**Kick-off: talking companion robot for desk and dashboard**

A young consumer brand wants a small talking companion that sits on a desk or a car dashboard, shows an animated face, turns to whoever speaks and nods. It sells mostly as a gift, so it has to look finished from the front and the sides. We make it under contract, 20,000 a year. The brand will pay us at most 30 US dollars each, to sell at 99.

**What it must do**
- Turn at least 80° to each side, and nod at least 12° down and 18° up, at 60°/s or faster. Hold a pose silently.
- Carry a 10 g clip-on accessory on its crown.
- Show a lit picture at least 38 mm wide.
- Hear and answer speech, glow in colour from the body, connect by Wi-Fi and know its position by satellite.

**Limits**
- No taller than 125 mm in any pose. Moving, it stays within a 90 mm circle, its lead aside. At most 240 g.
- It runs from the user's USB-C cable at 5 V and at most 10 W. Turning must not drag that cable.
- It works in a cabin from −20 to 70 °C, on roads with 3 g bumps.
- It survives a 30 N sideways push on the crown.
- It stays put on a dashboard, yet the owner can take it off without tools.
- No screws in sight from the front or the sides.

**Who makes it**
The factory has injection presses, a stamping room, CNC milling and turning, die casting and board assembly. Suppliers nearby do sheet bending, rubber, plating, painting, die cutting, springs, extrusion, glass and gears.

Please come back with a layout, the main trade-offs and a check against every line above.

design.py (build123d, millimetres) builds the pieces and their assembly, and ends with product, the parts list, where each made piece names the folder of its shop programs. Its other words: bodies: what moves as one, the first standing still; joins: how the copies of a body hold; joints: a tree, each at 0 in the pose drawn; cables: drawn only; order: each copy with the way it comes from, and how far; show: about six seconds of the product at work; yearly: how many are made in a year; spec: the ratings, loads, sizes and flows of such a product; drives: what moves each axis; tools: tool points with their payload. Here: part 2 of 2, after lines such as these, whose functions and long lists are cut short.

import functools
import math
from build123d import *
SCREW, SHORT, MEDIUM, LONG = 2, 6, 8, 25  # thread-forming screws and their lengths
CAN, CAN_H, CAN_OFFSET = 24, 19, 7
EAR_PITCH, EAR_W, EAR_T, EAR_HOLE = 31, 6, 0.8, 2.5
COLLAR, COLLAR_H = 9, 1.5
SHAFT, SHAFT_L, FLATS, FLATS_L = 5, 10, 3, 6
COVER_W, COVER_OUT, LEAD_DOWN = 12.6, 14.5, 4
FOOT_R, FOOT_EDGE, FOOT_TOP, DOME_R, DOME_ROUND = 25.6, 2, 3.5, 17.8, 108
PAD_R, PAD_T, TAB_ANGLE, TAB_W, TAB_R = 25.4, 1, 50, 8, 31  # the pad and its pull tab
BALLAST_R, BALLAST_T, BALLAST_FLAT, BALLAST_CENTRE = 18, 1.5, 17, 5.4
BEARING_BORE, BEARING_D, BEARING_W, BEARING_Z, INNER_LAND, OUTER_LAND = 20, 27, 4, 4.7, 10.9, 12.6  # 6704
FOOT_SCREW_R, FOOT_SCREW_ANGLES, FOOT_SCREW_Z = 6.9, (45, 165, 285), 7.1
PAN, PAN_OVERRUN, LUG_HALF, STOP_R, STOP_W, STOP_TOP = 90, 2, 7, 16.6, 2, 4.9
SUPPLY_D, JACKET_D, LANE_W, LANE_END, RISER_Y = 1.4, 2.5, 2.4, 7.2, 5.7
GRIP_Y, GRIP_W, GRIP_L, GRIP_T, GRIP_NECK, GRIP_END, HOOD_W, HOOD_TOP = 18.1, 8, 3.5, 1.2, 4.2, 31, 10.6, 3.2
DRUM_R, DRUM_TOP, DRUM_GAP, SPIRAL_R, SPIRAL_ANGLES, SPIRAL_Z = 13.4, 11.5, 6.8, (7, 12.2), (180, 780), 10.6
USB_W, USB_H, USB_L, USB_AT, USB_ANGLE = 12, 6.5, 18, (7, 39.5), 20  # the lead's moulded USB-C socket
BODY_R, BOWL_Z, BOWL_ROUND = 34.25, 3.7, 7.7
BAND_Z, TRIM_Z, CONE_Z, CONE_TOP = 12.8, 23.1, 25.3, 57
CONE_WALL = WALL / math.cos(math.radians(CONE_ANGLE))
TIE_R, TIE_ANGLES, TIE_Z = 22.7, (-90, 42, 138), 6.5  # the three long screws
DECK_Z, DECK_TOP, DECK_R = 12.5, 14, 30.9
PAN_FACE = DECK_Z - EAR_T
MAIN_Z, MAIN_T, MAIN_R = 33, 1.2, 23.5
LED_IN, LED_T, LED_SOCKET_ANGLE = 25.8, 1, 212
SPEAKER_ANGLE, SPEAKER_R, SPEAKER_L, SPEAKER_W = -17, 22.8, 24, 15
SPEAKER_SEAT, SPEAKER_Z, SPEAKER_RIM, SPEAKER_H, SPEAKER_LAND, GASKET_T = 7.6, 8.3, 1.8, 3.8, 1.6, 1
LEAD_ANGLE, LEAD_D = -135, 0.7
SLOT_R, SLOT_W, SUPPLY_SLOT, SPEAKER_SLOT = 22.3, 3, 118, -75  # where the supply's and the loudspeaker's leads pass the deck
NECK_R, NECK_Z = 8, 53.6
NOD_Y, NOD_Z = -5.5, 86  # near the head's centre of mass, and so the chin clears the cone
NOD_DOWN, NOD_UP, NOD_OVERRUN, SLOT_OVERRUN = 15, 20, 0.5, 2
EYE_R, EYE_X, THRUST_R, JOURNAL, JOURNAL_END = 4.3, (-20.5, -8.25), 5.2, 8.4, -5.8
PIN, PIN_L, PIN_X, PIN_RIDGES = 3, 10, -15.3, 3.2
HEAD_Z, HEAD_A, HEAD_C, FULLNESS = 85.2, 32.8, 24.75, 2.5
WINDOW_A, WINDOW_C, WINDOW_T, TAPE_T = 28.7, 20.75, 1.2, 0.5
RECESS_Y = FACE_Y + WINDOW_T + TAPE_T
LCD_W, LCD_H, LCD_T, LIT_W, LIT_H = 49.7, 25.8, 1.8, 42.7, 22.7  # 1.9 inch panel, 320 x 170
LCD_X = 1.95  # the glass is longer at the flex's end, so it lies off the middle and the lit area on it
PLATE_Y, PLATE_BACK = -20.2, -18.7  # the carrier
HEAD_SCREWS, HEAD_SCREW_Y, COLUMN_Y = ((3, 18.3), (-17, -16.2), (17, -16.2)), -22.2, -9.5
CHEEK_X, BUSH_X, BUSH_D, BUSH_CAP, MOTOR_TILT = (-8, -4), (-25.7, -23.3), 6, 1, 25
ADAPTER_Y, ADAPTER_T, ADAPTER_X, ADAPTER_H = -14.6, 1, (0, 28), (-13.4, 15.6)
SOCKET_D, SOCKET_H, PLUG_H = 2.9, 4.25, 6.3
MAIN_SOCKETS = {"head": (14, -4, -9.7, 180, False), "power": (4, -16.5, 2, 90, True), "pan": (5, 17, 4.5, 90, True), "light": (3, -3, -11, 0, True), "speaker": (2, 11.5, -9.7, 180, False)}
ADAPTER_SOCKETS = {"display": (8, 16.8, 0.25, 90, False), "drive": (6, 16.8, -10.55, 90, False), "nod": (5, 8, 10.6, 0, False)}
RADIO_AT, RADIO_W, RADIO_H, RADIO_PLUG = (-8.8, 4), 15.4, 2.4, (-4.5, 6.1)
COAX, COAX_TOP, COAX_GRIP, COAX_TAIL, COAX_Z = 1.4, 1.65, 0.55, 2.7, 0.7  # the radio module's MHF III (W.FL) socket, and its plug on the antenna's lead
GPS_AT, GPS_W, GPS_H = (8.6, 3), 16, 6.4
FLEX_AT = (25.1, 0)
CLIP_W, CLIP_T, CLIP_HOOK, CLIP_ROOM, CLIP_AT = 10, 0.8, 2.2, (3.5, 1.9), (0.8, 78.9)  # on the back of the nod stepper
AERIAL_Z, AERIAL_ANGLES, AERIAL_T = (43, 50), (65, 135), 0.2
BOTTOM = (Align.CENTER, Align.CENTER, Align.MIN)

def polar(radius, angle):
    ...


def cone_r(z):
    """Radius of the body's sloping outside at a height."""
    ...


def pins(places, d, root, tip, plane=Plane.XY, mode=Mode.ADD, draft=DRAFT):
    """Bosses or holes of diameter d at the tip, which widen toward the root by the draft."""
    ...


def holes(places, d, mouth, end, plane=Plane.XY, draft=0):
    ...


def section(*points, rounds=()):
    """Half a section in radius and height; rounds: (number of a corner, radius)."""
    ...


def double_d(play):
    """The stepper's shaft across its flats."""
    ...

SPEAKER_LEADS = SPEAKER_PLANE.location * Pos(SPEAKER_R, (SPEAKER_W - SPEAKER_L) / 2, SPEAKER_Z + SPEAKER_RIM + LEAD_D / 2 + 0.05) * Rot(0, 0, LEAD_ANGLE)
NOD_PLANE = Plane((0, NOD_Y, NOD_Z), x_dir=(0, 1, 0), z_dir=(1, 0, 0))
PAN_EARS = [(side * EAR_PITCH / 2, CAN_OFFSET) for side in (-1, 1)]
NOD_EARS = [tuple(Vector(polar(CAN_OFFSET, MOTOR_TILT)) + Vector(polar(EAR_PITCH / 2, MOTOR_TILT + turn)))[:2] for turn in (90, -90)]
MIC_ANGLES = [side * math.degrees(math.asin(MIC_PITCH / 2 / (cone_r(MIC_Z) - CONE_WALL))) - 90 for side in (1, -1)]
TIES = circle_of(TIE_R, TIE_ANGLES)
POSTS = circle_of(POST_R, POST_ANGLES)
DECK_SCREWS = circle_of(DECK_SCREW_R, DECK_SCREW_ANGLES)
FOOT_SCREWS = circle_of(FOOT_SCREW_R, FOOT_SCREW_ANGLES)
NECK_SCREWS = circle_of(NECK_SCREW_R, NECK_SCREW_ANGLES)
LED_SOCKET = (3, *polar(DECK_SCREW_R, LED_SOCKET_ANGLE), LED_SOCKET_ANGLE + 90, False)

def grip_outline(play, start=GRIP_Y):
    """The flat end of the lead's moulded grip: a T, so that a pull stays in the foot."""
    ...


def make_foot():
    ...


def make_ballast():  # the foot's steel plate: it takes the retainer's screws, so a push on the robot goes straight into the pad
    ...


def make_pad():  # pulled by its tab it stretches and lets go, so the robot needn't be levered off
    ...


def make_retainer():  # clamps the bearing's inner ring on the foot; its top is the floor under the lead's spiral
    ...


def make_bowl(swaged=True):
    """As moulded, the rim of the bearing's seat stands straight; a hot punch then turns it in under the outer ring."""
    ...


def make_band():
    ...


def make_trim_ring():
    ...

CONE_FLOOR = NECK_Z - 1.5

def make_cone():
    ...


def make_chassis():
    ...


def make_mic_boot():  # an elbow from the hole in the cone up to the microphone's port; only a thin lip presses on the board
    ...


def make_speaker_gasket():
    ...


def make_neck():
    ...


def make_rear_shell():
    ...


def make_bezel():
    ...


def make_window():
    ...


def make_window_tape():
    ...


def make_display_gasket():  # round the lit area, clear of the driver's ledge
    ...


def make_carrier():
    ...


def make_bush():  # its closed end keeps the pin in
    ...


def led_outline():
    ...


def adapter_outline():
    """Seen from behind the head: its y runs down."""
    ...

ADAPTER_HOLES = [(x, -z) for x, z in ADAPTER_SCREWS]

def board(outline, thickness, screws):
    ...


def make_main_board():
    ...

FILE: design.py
def make_led_board():
    return board(led_outline(), LED_T, DECK_SCREWS)


def make_adapter_board():
    return board(adapter_outline(), ADAPTER_T, ADAPTER_HOLES)


# ---------------------------------------------------------------- bought parts

def make_stepper():
    with BuildPart() as motor:
        pins([(0, -CAN_OFFSET)], CAN, -CAN_H, 0, draft=0)
        fillet(motor.edges().group_by(Axis.Z)[0], 0.8)
        with BuildSketch():
            with Locations((0, -CAN_OFFSET)):
                SlotOverall(EAR_PITCH + EAR_W, EAR_W)
        extrude(amount=-EAR_T)
        with BuildSketch(Plane.XY.offset(-1.5)):  # cover over the coil terminals
            with Locations((0, -CAN_OFFSET - COVER_OUT / 2)):
                RectangleRounded(COVER_W, COVER_OUT, 1)
        extrude(amount=2.5 - CAN_H)
        pins([(0, 0)], COLLAR, 0, COLLAR_H, draft=0)
        holes([(side * EAR_PITCH / 2, -CAN_OFFSET) for side in (-1, 1)], EAR_HOLE, 0, -EAR_T)
        holes([(0, 0)], SHAFT + 0.1, COLLAR_H, -4.1)
    return motor.part


def make_stepper_shaft():
    with BuildPart() as shaft:
        pins([(0, 0)], SHAFT, -4, SHAFT_L - FLATS_L, draft=0)
        extrude(Pos(0, 0, SHAFT_L - FLATS_L) * double_d(0), FLATS_L)
        chamfer(shaft.edges().group_by(Axis.Z)[-1], 0.3)
    return shaft.part


def make_speaker():
    with BuildPart() as speaker:
        with BuildSketch():
            SlotOverall(SPEAKER_L, SPEAKER_W, rotation=90)
        extrude(amount=SPEAKER_RIM)
        with BuildSketch():  # the diaphragm lies behind the rim
            SlotOverall(SPEAKER_L - 2 * SPEAKER_LAND, SPEAKER_W - 2 * SPEAKER_LAND, rotation=90)
        extrude(amount=0.8, taper=50, mode=Mode.SUBTRACT)
        pins([(0, 0)], 9.5, SPEAKER_RIM, SPEAKER_H, draft=0)
        with Locations((0, -6.4, SPEAKER_RIM)):  # solder terminals
            Box(5, 2, 0.6, align=BOTTOM)
    return speaker.part


def make_display():
    with BuildPart() as display:
        with BuildSketch():
            RectangleRounded(LCD_W, LCD_H, 0.5)
        extrude(amount=LCD_T)
    return display.part


def make_socket(ways):
    with BuildPart() as socket:
        Box(ways + 2, SOCKET_D, SOCKET_H, align=BOTTOM)
        with Locations((0, 0.15, 1.2)):  # the pocket lies off the middle, which keys the plug
            Box(ways + 0.8, 1.8, SOCKET_H, align=BOTTOM, mode=Mode.SUBTRACT)
    return socket.part


def make_plug(ways):
    with BuildPart() as plug:
        with Locations((0, 0.15, 1.3)):
            Box(ways + 0.84, 1.84, SOCKET_H - 1.3, align=BOTTOM)  # held by friction
        with Locations((0, 0, SOCKET_H)):
            Box(ways + 2, SOCKET_D - 0.1, PLUG_H - SOCKET_H, align=BOTTOM)
    return plug.part


def make_usb_socket():
    with BuildPart() as socket:
        with BuildSketch(Plane.YZ.offset(3)):
            RectangleRounded(USB_W, USB_H, 2.6)
        extrude(amount=USB_L - 3)
        fillet(socket.edges().group_by(Axis.X)[0], 1.2)
        pins([(0, 0)], JACKET_D + 1, 3, 0, Plane.YZ, draft=6)
        with BuildSketch(Plane.YZ.offset(USB_L)):  # USB-C mouth and tongue
            SlotOverall(8.34, 2.56)
            Rectangle(6.7, 0.7, mode=Mode.SUBTRACT)
        extrude(amount=-6.2, mode=Mode.SUBTRACT)
    return socket.part


GRIP_Z = PAD_T + GRIP_T / 2


def make_lead_grip():
    with BuildPart() as grip:
        extrude(Pos(0, 0, PAD_T) * grip_outline(0), GRIP_T)
        pins([(0, GRIP_Z)], JACKET_D + 0.4, -FOOT_R - 0.2, -GRIP_END, Plane.XZ, draft=1)
    return grip.part


def make_inner_ring():
    with BuildPart() as ring:
        revolve(section((BEARING_BORE / 2, 0), (INNER_LAND, 0), (INNER_LAND, BEARING_W), (BEARING_BORE / 2, BEARING_W), rounds=[(0, 0.2), (3, 0.2)]), Axis.Z)
    return ring.part


def make_outer_ring():  # with the balls and both shields
    bore, rim, sunk = INNER_LAND + 0.05, BEARING_D / 2, 0.25
    with BuildPart() as ring:
        revolve(section((bore, sunk), (OUTER_LAND, sunk), (OUTER_LAND, 0), (rim, 0), (rim, BEARING_W), (OUTER_LAND, BEARING_W),
                        (OUTER_LAND, BEARING_W - sunk), (bore, BEARING_W - sunk), rounds=[(3, 0.2), (4, 0.2)]), Axis.Z)
    return ring.part


def make_flex_socket():
    with BuildPart() as socket:
        Box(5.6, 10.1, 2, align=BOTTOM)
        with Locations((2.8, 0, 0.6)):
            Box(1, 6.6, 0.4, align=BOTTOM, mode=Mode.SUBTRACT)
    return socket.part


def make_radio():
    with BuildPart() as radio:
        Box(RADIO_W, RADIO_W, 0.8, align=BOTTOM)
        with BuildSketch(Plane.XY.offset(0.8)):  # shield can, cut back round the aerial's plug
            Rectangle(RADIO_W - 1.2, RADIO_W - 1.2)
            with Locations(RADIO_PLUG):
                Rectangle(5.4, 3.4, mode=Mode.SUBTRACT)
        extrude(amount=RADIO_H - 0.8)
        pins([RADIO_PLUG], COAX, 0.8, COAX_TOP, draft=0)
    return radio.part


def make_aerial_plug():
    with BuildPart() as plug:
        Cylinder(COAX / 2 + 0.3, COAX_Z + 0.5, align=BOTTOM)
        with Locations((0, 0, COAX_Z)):
            Box(1.2, COAX_TAIL, 1, align=(Align.CENTER, Align.MIN, Align.CENTER))
        holes([(0, 0)], COAX - 0.04, 0, COAX_GRIP)  # held by friction
    return plug.part


def make_gps():
    with BuildPart() as gps:
        Box(GPS_W, GPS_W, GPS_H - 4, align=BOTTOM)
        with BuildSketch(Plane.XY.offset(GPS_H - 4)):  # ceramic patch antenna
            RectangleRounded(GPS_W - 1, GPS_W - 1, 1.5)
        extrude(amount=4)
    return gps.part


def make_aerial():
    with BuildPart() as aerial:
        low, high = AERIAL_Z
        revolve(section(*((cone_r(z) - CONE_WALL - t, z) for z, t in ((low, 0), (high, 0), (high, AERIAL_T), (low, AERIAL_T)))), Axis.Z, AERIAL_ANGLES[1] - AERIAL_ANGLES[0])
    return aerial.part


def make_cable_clip():
    with BuildPart() as clip:
        with BuildSketch(Plane.YZ):
            RectangleRounded(CLIP_W, CLIP_W, 1, align=(Align.CENTER, Align.MIN))
        extrude(amount=CLIP_T)
        with BuildSketch():  # the sprung hook
            with Locations((CLIP_T + CLIP_ROOM[1] / 2, 0)):
                RectangleRounded(CLIP_ROOM[1] + 1.6, CLIP_ROOM[0] + 1.6, 1.2)
                RectangleRounded(*CLIP_ROOM[::-1], 0.5, mode=Mode.SUBTRACT)
            with Locations((CLIP_T + 0.3, CLIP_ROOM[0] / 2)):
                Rectangle(0.6, 2, mode=Mode.SUBTRACT)
        extrude(amount=CLIP_HOOK)
    return clip.part


def make_screw(length):
    with BuildPart() as screw:
        revolve(section((0, -length), (0.2, -length), (SCREW / 2, 1.6 - length), (SCREW / 2, 0), (1.9, 0), (1.9, 0.95), (1.3, 1.65), (0, 1.65)), Axis.Z)
        with Locations((0, 0, 0.8)):
            Box(1.9, 0.45, 1, align=BOTTOM, mode=Mode.SUBTRACT)
            Box(0.45, 1.9, 1, align=BOTTOM, mode=Mode.SUBTRACT)
    return screw.part


def make_foot_screw():
    with BuildPart() as screw:
        revolve(section((0, -SHORT), (0.75, -SHORT), (SCREW / 2, 0.25 - SHORT), (SCREW / 2, 0), (2, 0), (2, 0.7), (1.2, 1.6), (0, 1.6)), Axis.Z)
        with Locations((0, 0, 0.8)):
            Box(1.9, 0.45, 1, align=BOTTOM, mode=Mode.SUBTRACT)
            Box(0.45, 1.9, 1, align=BOTTOM, mode=Mode.SUBTRACT)
    return screw.part


def make_pin():
    with BuildPart() as pin:
        Cylinder(PIN / 2, PIN_L, align=BOTTOM)
        chamfer(pin.edges().filter_by(GeomType.CIRCLE), 0.3)
        with PolarLocations(PIN_RIDGES / 2 - 0.3, 3), Locations((0, 0, PIN_L / 2)):  # the ridges that its three grooves throw up
            Cone(0.3, 0.22, PIN_L / 2 - 0.4, align=BOTTOM)
    return pin.part


# ---------------------------------------------------------------- places

HEAD = Pos(0, 0, HEAD_Z)
DOWNWARD = Rot(180, 0, 0)
TO_FACE, TO_BACK = Rot(90, 0, 0), Rot(-90, 0, 0)
PAN_MOTOR = Pos(0, 0, PAN_FACE) * DOWNWARD
NOD_SHAFT = Plane((CHEEK_X[1], NOD_Y, NOD_Z), x_dir=(0, 0, 1), z_dir=(-1, 0, 0)).location
NOD_MOTOR = Plane((CHEEK_X[1], NOD_Y, NOD_Z), x_dir=(0, *polar(1, MOTOR_TILT - 90)), z_dir=(-1, 0, 0)).location
MAIN, LEDS = Pos(0, 0, MAIN_Z), Pos(0, 0, DECK_TOP)
AERIAL_PLUG = MAIN * Pos(*RADIO_AT, MAIN_T) * Pos(*RADIO_PLUG, COAX_TOP - COAX_GRIP)
USB = Pos(*USB_AT, USB_H / 2) * Rot(0, 0, USB_ANGLE)
ADAPTER = HEAD * Pos(0, ADAPTER_Y, 0) * TO_BACK
CLIP = Pos(CHEEK_X[1] + CAN_H, *CLIP_AT)
SPEAKER = Rot(0, 0, SPEAKER_ANGLE) * Pos(SPEAKER_R, 0, 0)


def on_board(place, thickness, socket):
    _, x, y, angle, under = socket
    return place * Pos(x, y, 0 if under else thickness) * Rot(0, 0, angle) * Rot(180 * under, 0, 0)


PLUGS = {
    "head, main": on_board(MAIN, MAIN_T, MAIN_SOCKETS["head"]), "power, main": on_board(MAIN, MAIN_T, MAIN_SOCKETS["power"]),
    "display, adapter": on_board(ADAPTER, ADAPTER_T, ADAPTER_SOCKETS["display"]), "drive, adapter": on_board(ADAPTER, ADAPTER_T, ADAPTER_SOCKETS["drive"]),
    "light, main": on_board(MAIN, MAIN_T, MAIN_SOCKETS["light"]), "light, ring": on_board(LEDS, LED_T, LED_SOCKET),
    "motor, main": on_board(MAIN, MAIN_T, MAIN_SOCKETS["pan"]), "motor, adapter": on_board(ADAPTER, ADAPTER_T, ADAPTER_SOCKETS["nod"]),
    "speaker, main": on_board(MAIN, MAIN_T, MAIN_SOCKETS["speaker"]),
}


def plugs_of(kind):
    return [place for name, place in PLUGS.items() if name.startswith(kind)]


if __name__ == "__main__":
    screw, medium_screw, long_screw, foot_screw = make_screw(SHORT), make_screw(MEDIUM), make_screw(LONG), make_foot_screw()
    stepper, shaft, boot = make_stepper(), make_stepper_shaft(), make_mic_boot()
    socket, plug = ({ways: make(ways) for ways in (2, 3, 4, 5, 6, 8, 14)} for make in (make_socket, make_plug))
    assembly = Compound(children=[
        Location() * make_foot(),  # Foot-1
        Pos(0, 0, PAD_T) * make_ballast(),  # Ballast-1
        Location() * make_pad(),  # Mounting pad-1
        Location() * make_lead_grip(),  # Lead grip-1
        USB * make_usb_socket(),  # USB socket-1
        Pos(0, 0, BEARING_Z) * make_inner_ring(),  # Pan bearing inner ring-1
        Pos(0, 0, BEARING_Z) * make_outer_ring(),  # Pan bearing outer ring-1
        Location() * make_retainer(),  # Pan retainer-1
        Location() * make_bowl(),  # Bowl-1
        Location() * make_band(),  # Fluted band-1
        Pos(0, 0, TRIM_Z) * make_trim_ring(),  # Trim ring-1
        Location() * make_cone(),  # Cone-1
        Location() * make_chassis(),  # Chassis-1
        Location() * make_neck(),  # Neck-1
        *[Rot(0, 0, angle) * boot for angle in MIC_ANGLES],  # Microphone boot
        SPEAKER * Pos(0, 0, SPEAKER_SEAT) * make_speaker_gasket(),  # Speaker gasket-1
        SPEAKER * Pos(0, 0, SPEAKER_Z) * make_speaker(),  # Speaker-1
        *[place * stepper for place in (PAN_MOTOR, NOD_MOTOR)],  # Stepper motor
        *[place * shaft for place in (PAN_MOTOR, NOD_SHAFT)],  # Stepper shaft
        MAIN * make_main_board(),  # Main board-1
        MAIN * Pos(*RADIO_AT, MAIN_T) * make_radio(),  # Radio module-1
        MAIN * Pos(*GPS_AT, MAIN_T) * make_gps(),  # GPS module-1
        Rot(0, 0, AERIAL_ANGLES[0]) * make_aerial(),  # Wi-Fi antenna-1
        AERIAL_PLUG * make_aerial_plug(),  # Antenna plug-1
        LEDS * make_led_board(),  # LED board-1
        HEAD * make_carrier(),  # Head carrier-1
        NOD_PLANE.offset(BUSH_X[0]).location * make_bush(),  # Nod bush-1
        NOD_PLANE.offset(PIN_X - PIN_L).location * make_pin(),  # Nod pin-1
        CLIP * make_cable_clip(),  # Cable clip-1
        ADAPTER * make_adapter_board(),  # Display board-1
        ADAPTER * Pos(*FLEX_AT, ADAPTER_T) * make_flex_socket(),  # Flex socket-1
        HEAD * Pos(LCD_X, PLATE_Y, 0) * TO_FACE * make_display(),  # Display-1
        HEAD * Pos(0, PLATE_Y - LCD_T, 0) * TO_FACE * make_display_gasket(),  # Display gasket-1
        HEAD * make_rear_shell(),  # Rear head shell-1
        HEAD * make_bezel(),  # Front head shell-1
        HEAD * Pos(0, RECESS_Y, 0) * TO_FACE * make_window_tape(),  # Window tape-1
        HEAD * Pos(0, RECESS_Y - TAPE_T, 0) * TO_FACE * make_window(),  # Window-1
        *[place * socket[14] for place in plugs_of("head")],  # Head socket
        *[place * plug[14] for place in plugs_of("head")],  # Head plug
        *[place * socket[8] for place in plugs_of("display")],  # Display socket
        *[place * plug[8] for place in plugs_of("display")],  # Display plug
        *[place * socket[6] for place in plugs_of("drive")],  # Drive socket
        *[place * plug[6] for place in plugs_of("drive")],  # Drive plug
        *[place * socket[5] for place in plugs_of("motor")],  # Motor socket
        *[place * plug[5] for place in plugs_of("motor")],  # Motor plug
        *[place * socket[4] for place in plugs_of("power")],  # Power socket
        *[place * plug[4] for place in plugs_of("power")],  # Power plug
        *[place * socket[3] for place in plugs_of("light")],  # Light socket
        *[place * plug[3] for place in plugs_of("light")],  # Light plug
        *[place * socket[2] for place in plugs_of("speaker")],  # Speaker socket
        *[place * plug[2] for place in plugs_of("speaker")],  # Speaker plug
        *[Pos(*at, FOOT_SCREW_Z) * foot_screw for at in FOOT_SCREWS],  # Foot screw
        *[Pos(*at, PAN_FACE) * DOWNWARD * medium_screw for at in PAN_EARS],  # Medium screw
        *[Pos(*at, DECK_TOP + LED_T) * medium_screw for at in DECK_SCREWS],  # Medium screw
        *[Pos(*at, CONE_FLOOR) * DOWNWARD * medium_screw for at in NECK_SCREWS],  # Medium screw
        *[Pos(*at, MAIN_Z + MAIN_T) * screw for at in POSTS],  # Screw
        *[NOD_PLANE.location * Pos(*at, CHEEK_X[1] + EAR_T) * screw for at in NOD_EARS],  # Screw
        *[ADAPTER * Pos(*at, ADAPTER_T) * screw for at in ADAPTER_HOLES],  # Screw
        *[Pos(*at, TIE_Z) * DOWNWARD * long_screw for at in TIES],  # Long screw
        *[HEAD * Pos(x, HEAD_SCREW_Y, z) * TO_FACE * long_screw for x, z in HEAD_SCREWS],  # Long screw
    ])


def copies(name, *numbers):
    return [f"{name}-{n}" for n in numbers]


def out_of(body, place, along=0, sign=1):
    """Where a harness leaves the back of a plug (sign 1), or runs into it (sign -1)."""
    return [body, list((place * Pos(along, 0, PLUG_H)).position), list(Plane(place).z_dir * sign)]


def lead_of(body, motor, along):
    return [body, list((motor * Pos(along, -CAN_OFFSET - COVER_OUT, -LEAD_DOWN)).position), list(-Plane(motor).y_dir)]


def speaker_lead(far, side):
    return ["body", list((SPEAKER_LEADS * Pos(far, side * (LEAD_D / 2 + 0.03), 0)).position), list(Plane(SPEAKER_LEADS).x_dir)]


def around(body, radius, angle, z):
    """A point of a cable that runs anticlockwise round the pan axis."""
    return [body, [*polar(radius, angle), z], [*polar(1, angle + 90), 0]]


def spiral():
    """The supply's turns in the drum, which wind a quarter of a turn tighter or looser as the body pans."""
    (inner, outer), (start, end), steps = SPIRAL_R, SPIRAL_ANGLES, 10
    return [around("foot" if k <= steps / 2 else "body", inner + (outer - inner) * k / steps, start + (end - start) * k / steps, SPIRAL_Z) for k in range(steps + 1)]


def made(folder, material, finish, **more):
    return {"folder": folder, "material": material, "finish": finish, **more}


def bought(name, material, finish, grams, **more):
    return {"bought": name, "material": material, "finish": finish, "grams": grams, **more}


def put(names, way, travel):
    return {"put": [names] if isinstance(names, str) else names, "from": way, "travel": travel}


UP, DOWN, FRONT, BACK, LEFT, RIGHT = [0, 0, 1], [0, 0, -1], [0, -1, 0], [0, 1, 0], [-1, 0, 0], [1, 0, 0]
WHITE, BLACK = "#f4f4f6 plastic", "black plastic"
STEPPER = "geared stepper motor 24BYJ48 5 V 0.2 A, 1:64, can 24 mm, 0.034 N m"
COILS = ((-1, "blue plastic"), (1, "orange plastic"))  # a stepper's five leads, in two strands
BEARING = "thin-section ball bearing 6704ZZ, 20 x 27 x 4, clearance C2"
WAYS = {"Head": 14, "Display": 8, "Drive": 6, "Motor": 5, "Power": 4, "Light": 3, "Speaker": 2}
SOCKETS = {**dict.fromkeys(["Head socket-1", "Motor socket-1", "Power socket-1", "Light socket-1", "Speaker socket-1"], "Main board-1"), "Light socket-2": "LED board-1",
           **dict.fromkeys(["Display socket-1", "Drive socket-1", "Motor socket-2"], "Display board-1")}
UNDER_MAIN = ["Motor socket-1", "Power socket-1", "Light socket-1"]

product = {
    "name": "Desktop and dashboard companion robot",
    "yearly": 20000,
    "pieces": {
        "Foot": made("foot", "PC-ABS", "#26262b plastic"),
        "Ballast": made("ballast", "galvanised steel DX51D", "zinc steel"),
        "Mounting pad": made("pad", "foam", "black foam"),  # stretch-release foam tape, whose adhesive is not drawn
        "Pan retainer": made("retainer", "PBT-GF30", BLACK),
        "Bowl": made("bowl", "PC-ABS", WHITE, set=True),
        "Fluted band": made("band", "PC", WHITE),  # a diffusing grade
        "Trim ring": made("trim_ring", "ABS", "chrome"),
        "Cone": made("cone", "PC-ABS", WHITE),
        "Chassis": made("chassis", "PC-ABS", "dark grey plastic"),
        "Neck": made("neck", "PA6-GF30", "#b9babe paint"),
        "Microphone boot": made("mic_boot", "silicone", "black rubber"),  # boots and gaskets are drawn at their free size
        "Speaker gasket": made("speaker_gasket", "foam", "black foam"),
        "Head carrier": made("carrier", "PC-ABS", BLACK),
        "Nod bush": made("bush", "acetal (POM)", "white plastic"),
        "Display gasket": made("display_gasket", "foam", "black foam"),
        "Rear head shell": made("rear_shell", "PC-ABS", WHITE),
        "Front head shell": made("bezel", "PC-ABS", WHITE),
        "Window tape": made("window_tape", "foam", "black foam"),  # double-sided acrylic foam tape
        "Window": made("window", "PC", "#0b0b0d plastic"),  # smoked: black until the display lights
        "Main board": made("main_board", "FR4", "green"),
        "LED board": made("led_board", "FR4", "white"),
        "Display board": made("adapter_board", "FR4", "green"),
        "Stepper motor": bought(STEPPER, "zinc steel", "zinc steel", 31),
        "Stepper shaft": bought(STEPPER, "brass", "brass", 2),
        "Display": bought("IPS LCD panel 1.9 inch 320 x 170, ST7789, 3.3 V 0.2 W, with flex", "glass", "black glass", 5.5),
        "Speaker": bought("oval loudspeaker 24 x 15, 8 ohm, 1 W", "zinc steel", "blackened steel", 3),
        "Radio module": bought("ESP32-S3-MINI-1U Wi-Fi and Bluetooth module 3.3 V", "tin", "tin", 1.2),
        "GPS module": bought("Quectel L80-R GPS receiver with patch antenna 3.3 V", "ceramic", "#c9a98a plastic", 6),
        "Wi-Fi antenna": bought("self-adhesive flex antenna 2.4 GHz with coaxial lead", "polyimide", BLACK, 0.2, flexible=True),
        "Antenna plug": bought("coaxial plug I-PEX MHF III (W.FL), on the antenna's lead", "brass", "brass", 0.05),
        "USB socket": bought("moulded USB-C socket on a four-core pigtail, 5 V 2 A, with both 5.1 k resistors", "TPU", BLACK, 2.5),
        "Lead grip": bought("strain relief, moulded on the pigtail", "TPU", BLACK, 0.1),
        "Pan bearing inner ring": bought(BEARING, "bearing steel 100Cr6", "steel", 1.8),
        "Pan bearing outer ring": bought(BEARING, "bearing steel 100Cr6", "steel", 4.1),
        "Flex socket": bought("FPC connector Hirose FH12, 12 ways, 0.5 mm", "plastic", "#d9cfb4 plastic", 0.2),
        **{f"{kind} socket": bought(f"JST SH header BM{ways:02d}B, {ways} ways, 1 A", "plastic", "#e6dcc3 plastic", round(0.03 * ways + 0.04, 2)) for kind, ways in WAYS.items()},
        **{f"{kind} plug": bought(f"JST SH plug SHR-{ways:02d}V, {ways} ways, 1 A", "plastic", "white plastic", round(0.02 * ways + 0.02, 2)) for kind, ways in WAYS.items()},
        "Nod pin": bought(f"grooved pin {PIN} x {PIN_L}, half-length reverse-taper grooves, steel, ISO 8741", "steel", "steel", 0.55),
        "Cable clip": bought("self-adhesive cable clip 10 x 10 for a 3 mm bundle, nylon", "PA6", "white plastic", 0.2),
        "Foot screw": {"bought": f"ISO7045 M{SCREW}x{SHORT}"},
        "Screw": {"bought": f"TAPPING {SCREW}x{SHORT}"},
        "Medium screw": {"bought": f"TAPPING {SCREW}x{MEDIUM}"},
        "Long screw": {"bought": f"TAPPING {SCREW}x{LONG}"},
    },
    "bodies": {
        "foot": ["Foot-1", "Ballast-1", "Mounting pad-1", "Lead grip-1", "USB socket-1", "Pan bearing inner ring-1", "Pan retainer-1", "Stepper shaft-1", *copies("Foot screw", 1, 2, 3)],
        "body": ["Bowl-1", "Pan bearing outer ring-1", "Fluted band-1", "Trim ring-1", "Cone-1", "Chassis-1", "Neck-1", *copies("Microphone boot", 1, 2), "Speaker gasket-1", "Speaker-1",
                 "Stepper motor-1", "Stepper shaft-2", "Nod pin-1", "Main board-1", "Radio module-1", "GPS module-1", "Wi-Fi antenna-1", "Antenna plug-1", "LED board-1",
                 *(name for socket, on in SOCKETS.items() if on != "Display board-1" for name in (socket, socket.replace("socket", "plug"))),
                 *copies("Screw", 1, 2, 3), *copies("Medium screw", *range(1, 8)), *copies("Long screw", 1, 2, 3)],
        "head": ["Head carrier-1", "Stepper motor-2", "Nod bush-1", "Display board-1", "Flex socket-1", "Display-1", "Display gasket-1", "Rear head shell-1", "Front head shell-1",
                 "Window tape-1", "Window-1", "Cable clip-1", *(name for socket, on in SOCKETS.items() if on == "Display board-1" for name in (socket, socket.replace("socket", "plug"))),
                 *copies("Screw", 4, 5, 6, 7), *copies("Long screw", 4, 5, 6)],
    },
    "joins": [
        # each "glue" is a pressure-sensitive adhesive film, on the piece or laid under it
        ["Mounting pad-1", "Ballast-1", "glue"], ["Mounting pad-1", "Foot-1", "glue"], ["Wi-Fi antenna-1", "Cone-1", "glue"], ["Cable clip-1", "Stepper motor-2", "glue"],
        ["Nod pin-1", "Neck-1", "press"], ["Nod bush-1", "Head carrier-1", "press"],  # they grip by ridges and crush ribs, and both are shut in as well
        ["Bowl-1", "Pan bearing outer ring-1", "stake"],  # the seat's rim is swaged hot under the ring
        ["Display-1", "Head carrier-1", "glue"], ["Display gasket-1", "Display-1", "glue"], ["Window tape-1", "Front head shell-1", "glue"], ["Window-1", "Window tape-1", "glue"],
        ["Radio module-1", "Main board-1", "solder"], ["GPS module-1", "Main board-1", "solder"], ["Flex socket-1", "Display board-1", "solder"],
        *([socket, on, "solder"] for socket, on in SOCKETS.items()),
        *([socket.replace("socket", "plug"), socket, "press"] for socket in SOCKETS), ["Antenna plug-1", "Radio module-1", "press"],  # the plugs hold by friction and pull out by hand
    ],
    "joints": [
        {"name": "pan", "type": "hinge", "on": "foot", "moves": "body", "at": [0, 0, BEARING_Z + BEARING_W / 2], "axis": UP, "range": [-PAN, PAN]},
        {"name": "nod", "type": "hinge", "on": "body", "moves": "head", "at": [0, NOD_Y, NOD_Z], "axis": RIGHT, "range": [-NOD_UP, NOD_DOWN]},
    ],
    # The drivers leave 4.6 V for the coils, and so 0.031 N m. The torques below are those at low step rates; ramped up to the top speed
    # a stepper still gives 0.005 N m, of which pan (ball bearing, spiral, inertia) asks 0.003 and nod (journal, harness, balance) 0.0035.
    "drives": [
        {"joint": "pan", "by": ["Stepper motor-1", "Stepper shaft-1"], "rated": 0.025, "peak": 0.027, "speed": 75},
        {"joint": "nod", "by": ["Stepper motor-2", "Stepper shaft-2"], "rated": 0.025, "peak": 0.027, "speed": 75},
    ],
    "tools": [{"on": "Rear head shell-1", "at": [0, NOD_Y, HEAD_Z + HEAD_C - 0.5], "payload_kg": 0.01}],  # a printed hat
    # Rails. 5 V, 2 A: USB-C socket on a pigtail that is gripped in the fixed foot, a spiral across the pan joint, then fuse and surge diode
    #   on the main board; it feeds both steppers (0.2 A each), the amplifier (0.3 A) and the LED ring (0.4 A). 3.3 V, 0.6 A: step-down
    #   converter on the main board; it feeds the radio module, GPS module, motion sensor, both microphones and the display with its backlight.
    # Pan stepper: ULN2003LV on the main board, by its own five leads. Nod stepper: ULN2003LV on the display board, by its own five leads.
    # Display board: two bundles up the neck, each with a plug that passes its bore (5 V and four phases; 3.3 V, SPI and thermistor). Display: its flex.
    # Loudspeaker: MAX98357A, two leads. LED ring: 5 V, data, ground. Antenna: coaxial lead. Microphones and motion sensor: on the main board.
    # No brakes, encoders or stop button: each axis homes on its stop, the coils are off at rest, and a watchdog switches them off.
    # Heat: air enters under the bowl and leaves behind the neck. A thermistor behind the display and the motion sensor's own thermometer cut
    #   the power back: from 60 C in the head the nod rests and the backlight dims, to nothing at 70 C; from 70 C in the body the ring and
    #   the pan rest, and the radio only listens (0.5 W, 8 K over the cabin).
    "cables": [  # each line is a bundle of wires
        # supply: the pigtail's jacket, then its four fine-stranded cores (two of 5 V, two of ground) through the foot to the main board
        {"d": JACKET_D, "finish": "black rubber", "through": [["foot", list(USB.position), list(-Plane(USB).x_dir)], ["foot", [0, GRIP_END, GRIP_Z], FRONT]]},
        {"d": SUPPLY_D, "finish": "red plastic", "through": [*(["foot", [0, y, PAD_T + BALLAST_T / 2], FRONT] for y in (GRIP_Y, RISER_Y + 4.4)), ["foot", [0, RISER_Y, 6.1], UP],
                                                             ["foot", [-4.6, 4.7, SPIRAL_Z], [-0.87, -0.5, 0]], *spiral(), ["body", [-6.9, 17.8, SPIRAL_Z], [-0.87, 0.5, 0]],
                                                             ["body", [*polar(SLOT_R + 0.3, SUPPLY_SLOT), 15], UP], ["body", [-12.6, 15.2, 20.6], [-0.4, -0.9, 0.1]],
                                                             ["body", [-15.3, 7, 21.5], [-0.25, -1, 0.05]], out_of("body", PLUGS["power, main"], sign=-1)]},
        # pan stepper
        *({"d": 1.2, "finish": finish, "through": [lead_of("body", PAN_MOTOR, 0.7 * side), ["body", [0.7 * side, 25.3, 19.6], UP], ["body", [5.4, 24.4, 24.5 - 0.7 * side], [1, -0.3, 0]],
                                                   ["body", [13, 18, 23.2 - 0.7 * side], [0.2, -1, -0.15]], ["body", [15.2, 9.6, 22.1 - 0.7 * side], [0.3, -1, 0]],
                                                   out_of("body", PLUGS["motor, main"], -0.7 * side, -1)]} for side, finish in COILS),
        # LED ring: 5 V, data, ground
        {"d": 1.2, "finish": "yellow plastic", "through": [out_of("body", PLUGS["light, ring"]), ["body", [-15.4, -10.2, 25.4], [0.9, 0.4, -0.1]], ["body", [-7.5, -9.8, 22.4], [1, -0.2, -0.05]], out_of("body", PLUGS["light, main"], sign=-1)]},
        # loudspeaker
        *({"d": LEAD_D, "finish": finish, "through": [speaker_lead(3.6, side), speaker_lead(9, side),
                                                      *(["body", [*polar(SLOT_R + 0.3, SPEAKER_SLOT + side), z], UP] for z in (DECK_TOP, MAIN_Z + MAIN_T)),
                                                      ["body", [8.8 + 0.5 * side, -13.6, 43.2], [0.5, 0.85, 0.15]], out_of("body", PLUGS["speaker, main"], -0.5 * side, -1)]}
          for side, finish in ((-1, "black plastic"), (1, "red plastic"))),
        # antenna: a whole turn of slack, so that it is plugged in the open, with the cone standing beside the body
        {"d": 0.8, "finish": "grey plastic", "through": [["body", list((AERIAL_PLUG * Pos(0, COAX_TAIL, COAX_Z)).position), BACK], ["body", [-8.5, 17.2, 37.6], RIGHT],
                                                         *(["body", [*polar(16.5, angle), z], [*polar(1, angle - 90), 0]] for angle, z in ((60, 41.5), (0, 43.4), (-60, 44.6), (-120, 44), (180, 44))),
                                                         ["body", [*polar(cone_r(46) - CONE_WALL - AERIAL_T, 120), 46], [*polar(1, 65), 0]]]},
        # to the head: a turn of slack likewise, up the neck, in a free bow to the clip on the nod stepper, and on to the display board
        *({"d": d, "finish": finish, "through": [out_of("body", PLUGS["head, main"], 2.5 * side), ["body", [4 - 1.5 * side, -9.6, 46.3 + 0.8 * side], [1, 0.15, 0]],
                                                 *(around("body", 11, angle, 46.3 + 0.8 * side) for angle in (10, 80)), ["body", [-10.8, 3.9 - 0.8 * side, 46.3 + 0.8 * side], FRONT],
                                                 ["body", [-5.2, -1.7 - 0.8 * side, 46.5 + 0.8 * side], [1, 0, 0.1]],
                                                 ["body", [0.4, -0.9 * side - 0.8, NECK_Z - 0.5], UP], ["body", [0, -0.9 * side, 64], UP],
                                                 ["head", [10.6, CLIP_AT[0] - 0.9 * side, 72.4], RIGHT], ["head", list((CLIP * Pos(CLIP_T + 0.95, 0.15 - 0.75 * side, 1)).position), UP],
                                                 out_of("head", PLUGS[plug], sign=-1)]}
          for side, d, finish, plug in ((-1, 1.5, "orange plastic", "drive, adapter"), (1, 1.4, "black plastic", "display, adapter"))),

        # nod stepper
        *({"d": 1.2, "finish": finish, "through": [lead_of("head", NOD_MOTOR, 0.7 * side), ["head", [4.4, 18.8 + 0.25 * side, 95 - 0.65 * side], [1, 0.05, -0.15]], ["head", [12.3 - 0.7 * side, 17.6, 86], [0, -0.25, -1]],
                                                   ["head", [12 - 0.7 * side, 4, 75], [-0.12, -1, -0.05]], out_of("head", PLUGS["motor, adapter"], -0.7 * side, -1)]} for side, finish in COILS),
        # the display's flex: flat, 6.5 wide, and this thick
        {"d": 0.2, "finish": "#c8862b plastic", "through": [["head", [LCD_X + LCD_W / 2, PLATE_Y - 0.5, HEAD_Z], RIGHT], ["head", [29.7, -16.5, HEAD_Z], BACK],
                                                            ["head", [FLEX_AT[0] + 2.8, ADAPTER_Y + ADAPTER_T + 0.8, HEAD_Z], LEFT]]},
    ],
    "order": [
        {"put": ["Foot-1"]},
        put("Lead grip-1", DOWN, 6),  # the pigtail's plug is passed up through the foot, and later through bearing and retainer
        put("USB socket-1", UP, 10),
        put("Ballast-1", DOWN, 5),
        {"group": "turntable", "steps": [{"put": ["Bowl-1"]}, put(["Pan bearing inner ring-1", "Pan bearing outer ring-1"], DOWN, 10)]},
        put("@turntable", UP, 12),
        put("Pan retainer-1", UP, 15),
        put(copies("Foot screw", 1, 2, 3), UP, 15),
        put("Speaker gasket-1", UP, 15),
        put("Speaker-1", UP, 15),
        {"group": "pan drive", "steps": [{"put": ["Chassis-1"]}, put(["Stepper motor-1", "Stepper shaft-1"], DOWN, 30), put(copies("Medium screw", 1, 2), DOWN, 15)]},
        put("@pan drive", UP, 30),  # the spiral is laid in its drum first; the foot is turned until the flats meet
        {"group": "light", "steps": [{"put": ["LED board-1"]}, put("Light socket-2", UP, 5)]},
        put("@light", UP, 30),
        put(copies("Medium screw", 3, 4), UP, 30),
        put(copies("Microphone boot", 1, 2), UP, 15),
        {"group": "main", "steps": [{"put": ["Main board-1"]}, put(["Radio module-1", "GPS module-1", "Head socket-1", "Speaker socket-1"], UP, 8), put(UNDER_MAIN, DOWN, 5),
                                    put("Light plug-1", DOWN, 8)]},
        put("@main", UP, 20),
        put(copies("Screw", 1, 2, 3), UP, 15),
        *({"put": [plug], "path": [[0, 0, lift], [*polar(25, angle), 0]]}  # reached from the side while the body is open
          for plug, lift, angle in (("Power plug-1", -3.5, 165), ("Light plug-2", 3.5, LED_SOCKET_ANGLE), ("Motor plug-1", -3.5, 0))),
        put("Speaker plug-1", UP, 8),
        put("Fluted band-1", UP, 35),
        put("Trim ring-1", UP, 25),
        {"group": "top", "steps": [
            {"put": ["Cone-1"]},
            put("Neck-1", UP, 10),
            put(copies("Medium screw", 5, 6, 7), DOWN, 40),
            put("Wi-Fi antenna-1", DOWN, 35),  # and the harness's two small plugs are passed up through the open neck
            {"put": ["Head carrier-1"], "path": [[JOURNAL_END - CHEEK_X[0] + 0.25, 0, 0], [0, -35, 0]]},  # from the front, then sideways onto the journal
            put("Nod pin-1", LEFT, 20),
            put("Nod bush-1", LEFT, 15),
            put(["Stepper motor-2", "Stepper shaft-2"], RIGHT, 50),
            put(copies("Screw", 4, 5), RIGHT, 45),
            {"group": "adapter", "steps": [{"put": ["Display board-1"]}, put(["Flex socket-1", "Display socket-1", "Drive socket-1", "Motor socket-2"], BACK, 5), put("Motor plug-2", BACK, 8)]},
            put("@adapter", RIGHT, 35),  # the stepper's leads reach it before it slides in
            put(copies("Screw", 6, 7), BACK, 35),
            put(["Display plug-1", "Drive plug-1"], BACK, 25),
            put("Cable clip-1", RIGHT, 20),
            put("Display-1", FRONT, 10),  # its flex goes round the carrier into its socket
            put("Display gasket-1", FRONT, 10),
            put("Rear head shell-1", BACK, 45),
            put("Front head shell-1", FRONT, 15),
            put(copies("Long screw", 4, 5, 6), FRONT, 32)]},
        put(["Head plug-1", "Antenna plug-1"], UP, 8),  # in the open, with the top standing beside the body
        put("@top", UP, 30),
        put(copies("Long screw", 1, 2, 3), DOWN, 35),  # through the foot
        put("Window tape-1", FRONT, 8),  # only after the robot has passed its test
        put("Window-1", FRONT, 8),
        put("Mounting pad-1", DOWN, 5),
    ],
    "show": [
        {"light": True, "seconds": 0.3},
        {"move": {"pan": -50, "nod": -NOD_UP}, "seconds": 1},
        {"move": {"nod": NOD_DOWN}, "seconds": 0.7},
        {"move": {"nod": -10}, "seconds": 0.5},
        {"move": {"pan": 50, "nod": -5}, "seconds": 2},
        {"move": {"nod": 12}, "seconds": 0.4},
        {"move": {"pan": 0, "nod": 0}, "seconds": 1},
    ],
    "spec": {"size": [2 * BODY_R, None, 110], "grams": 210, "volts": 5, "watts": 10, "use": "vehicle", "celsius": [-20, 70]},
}
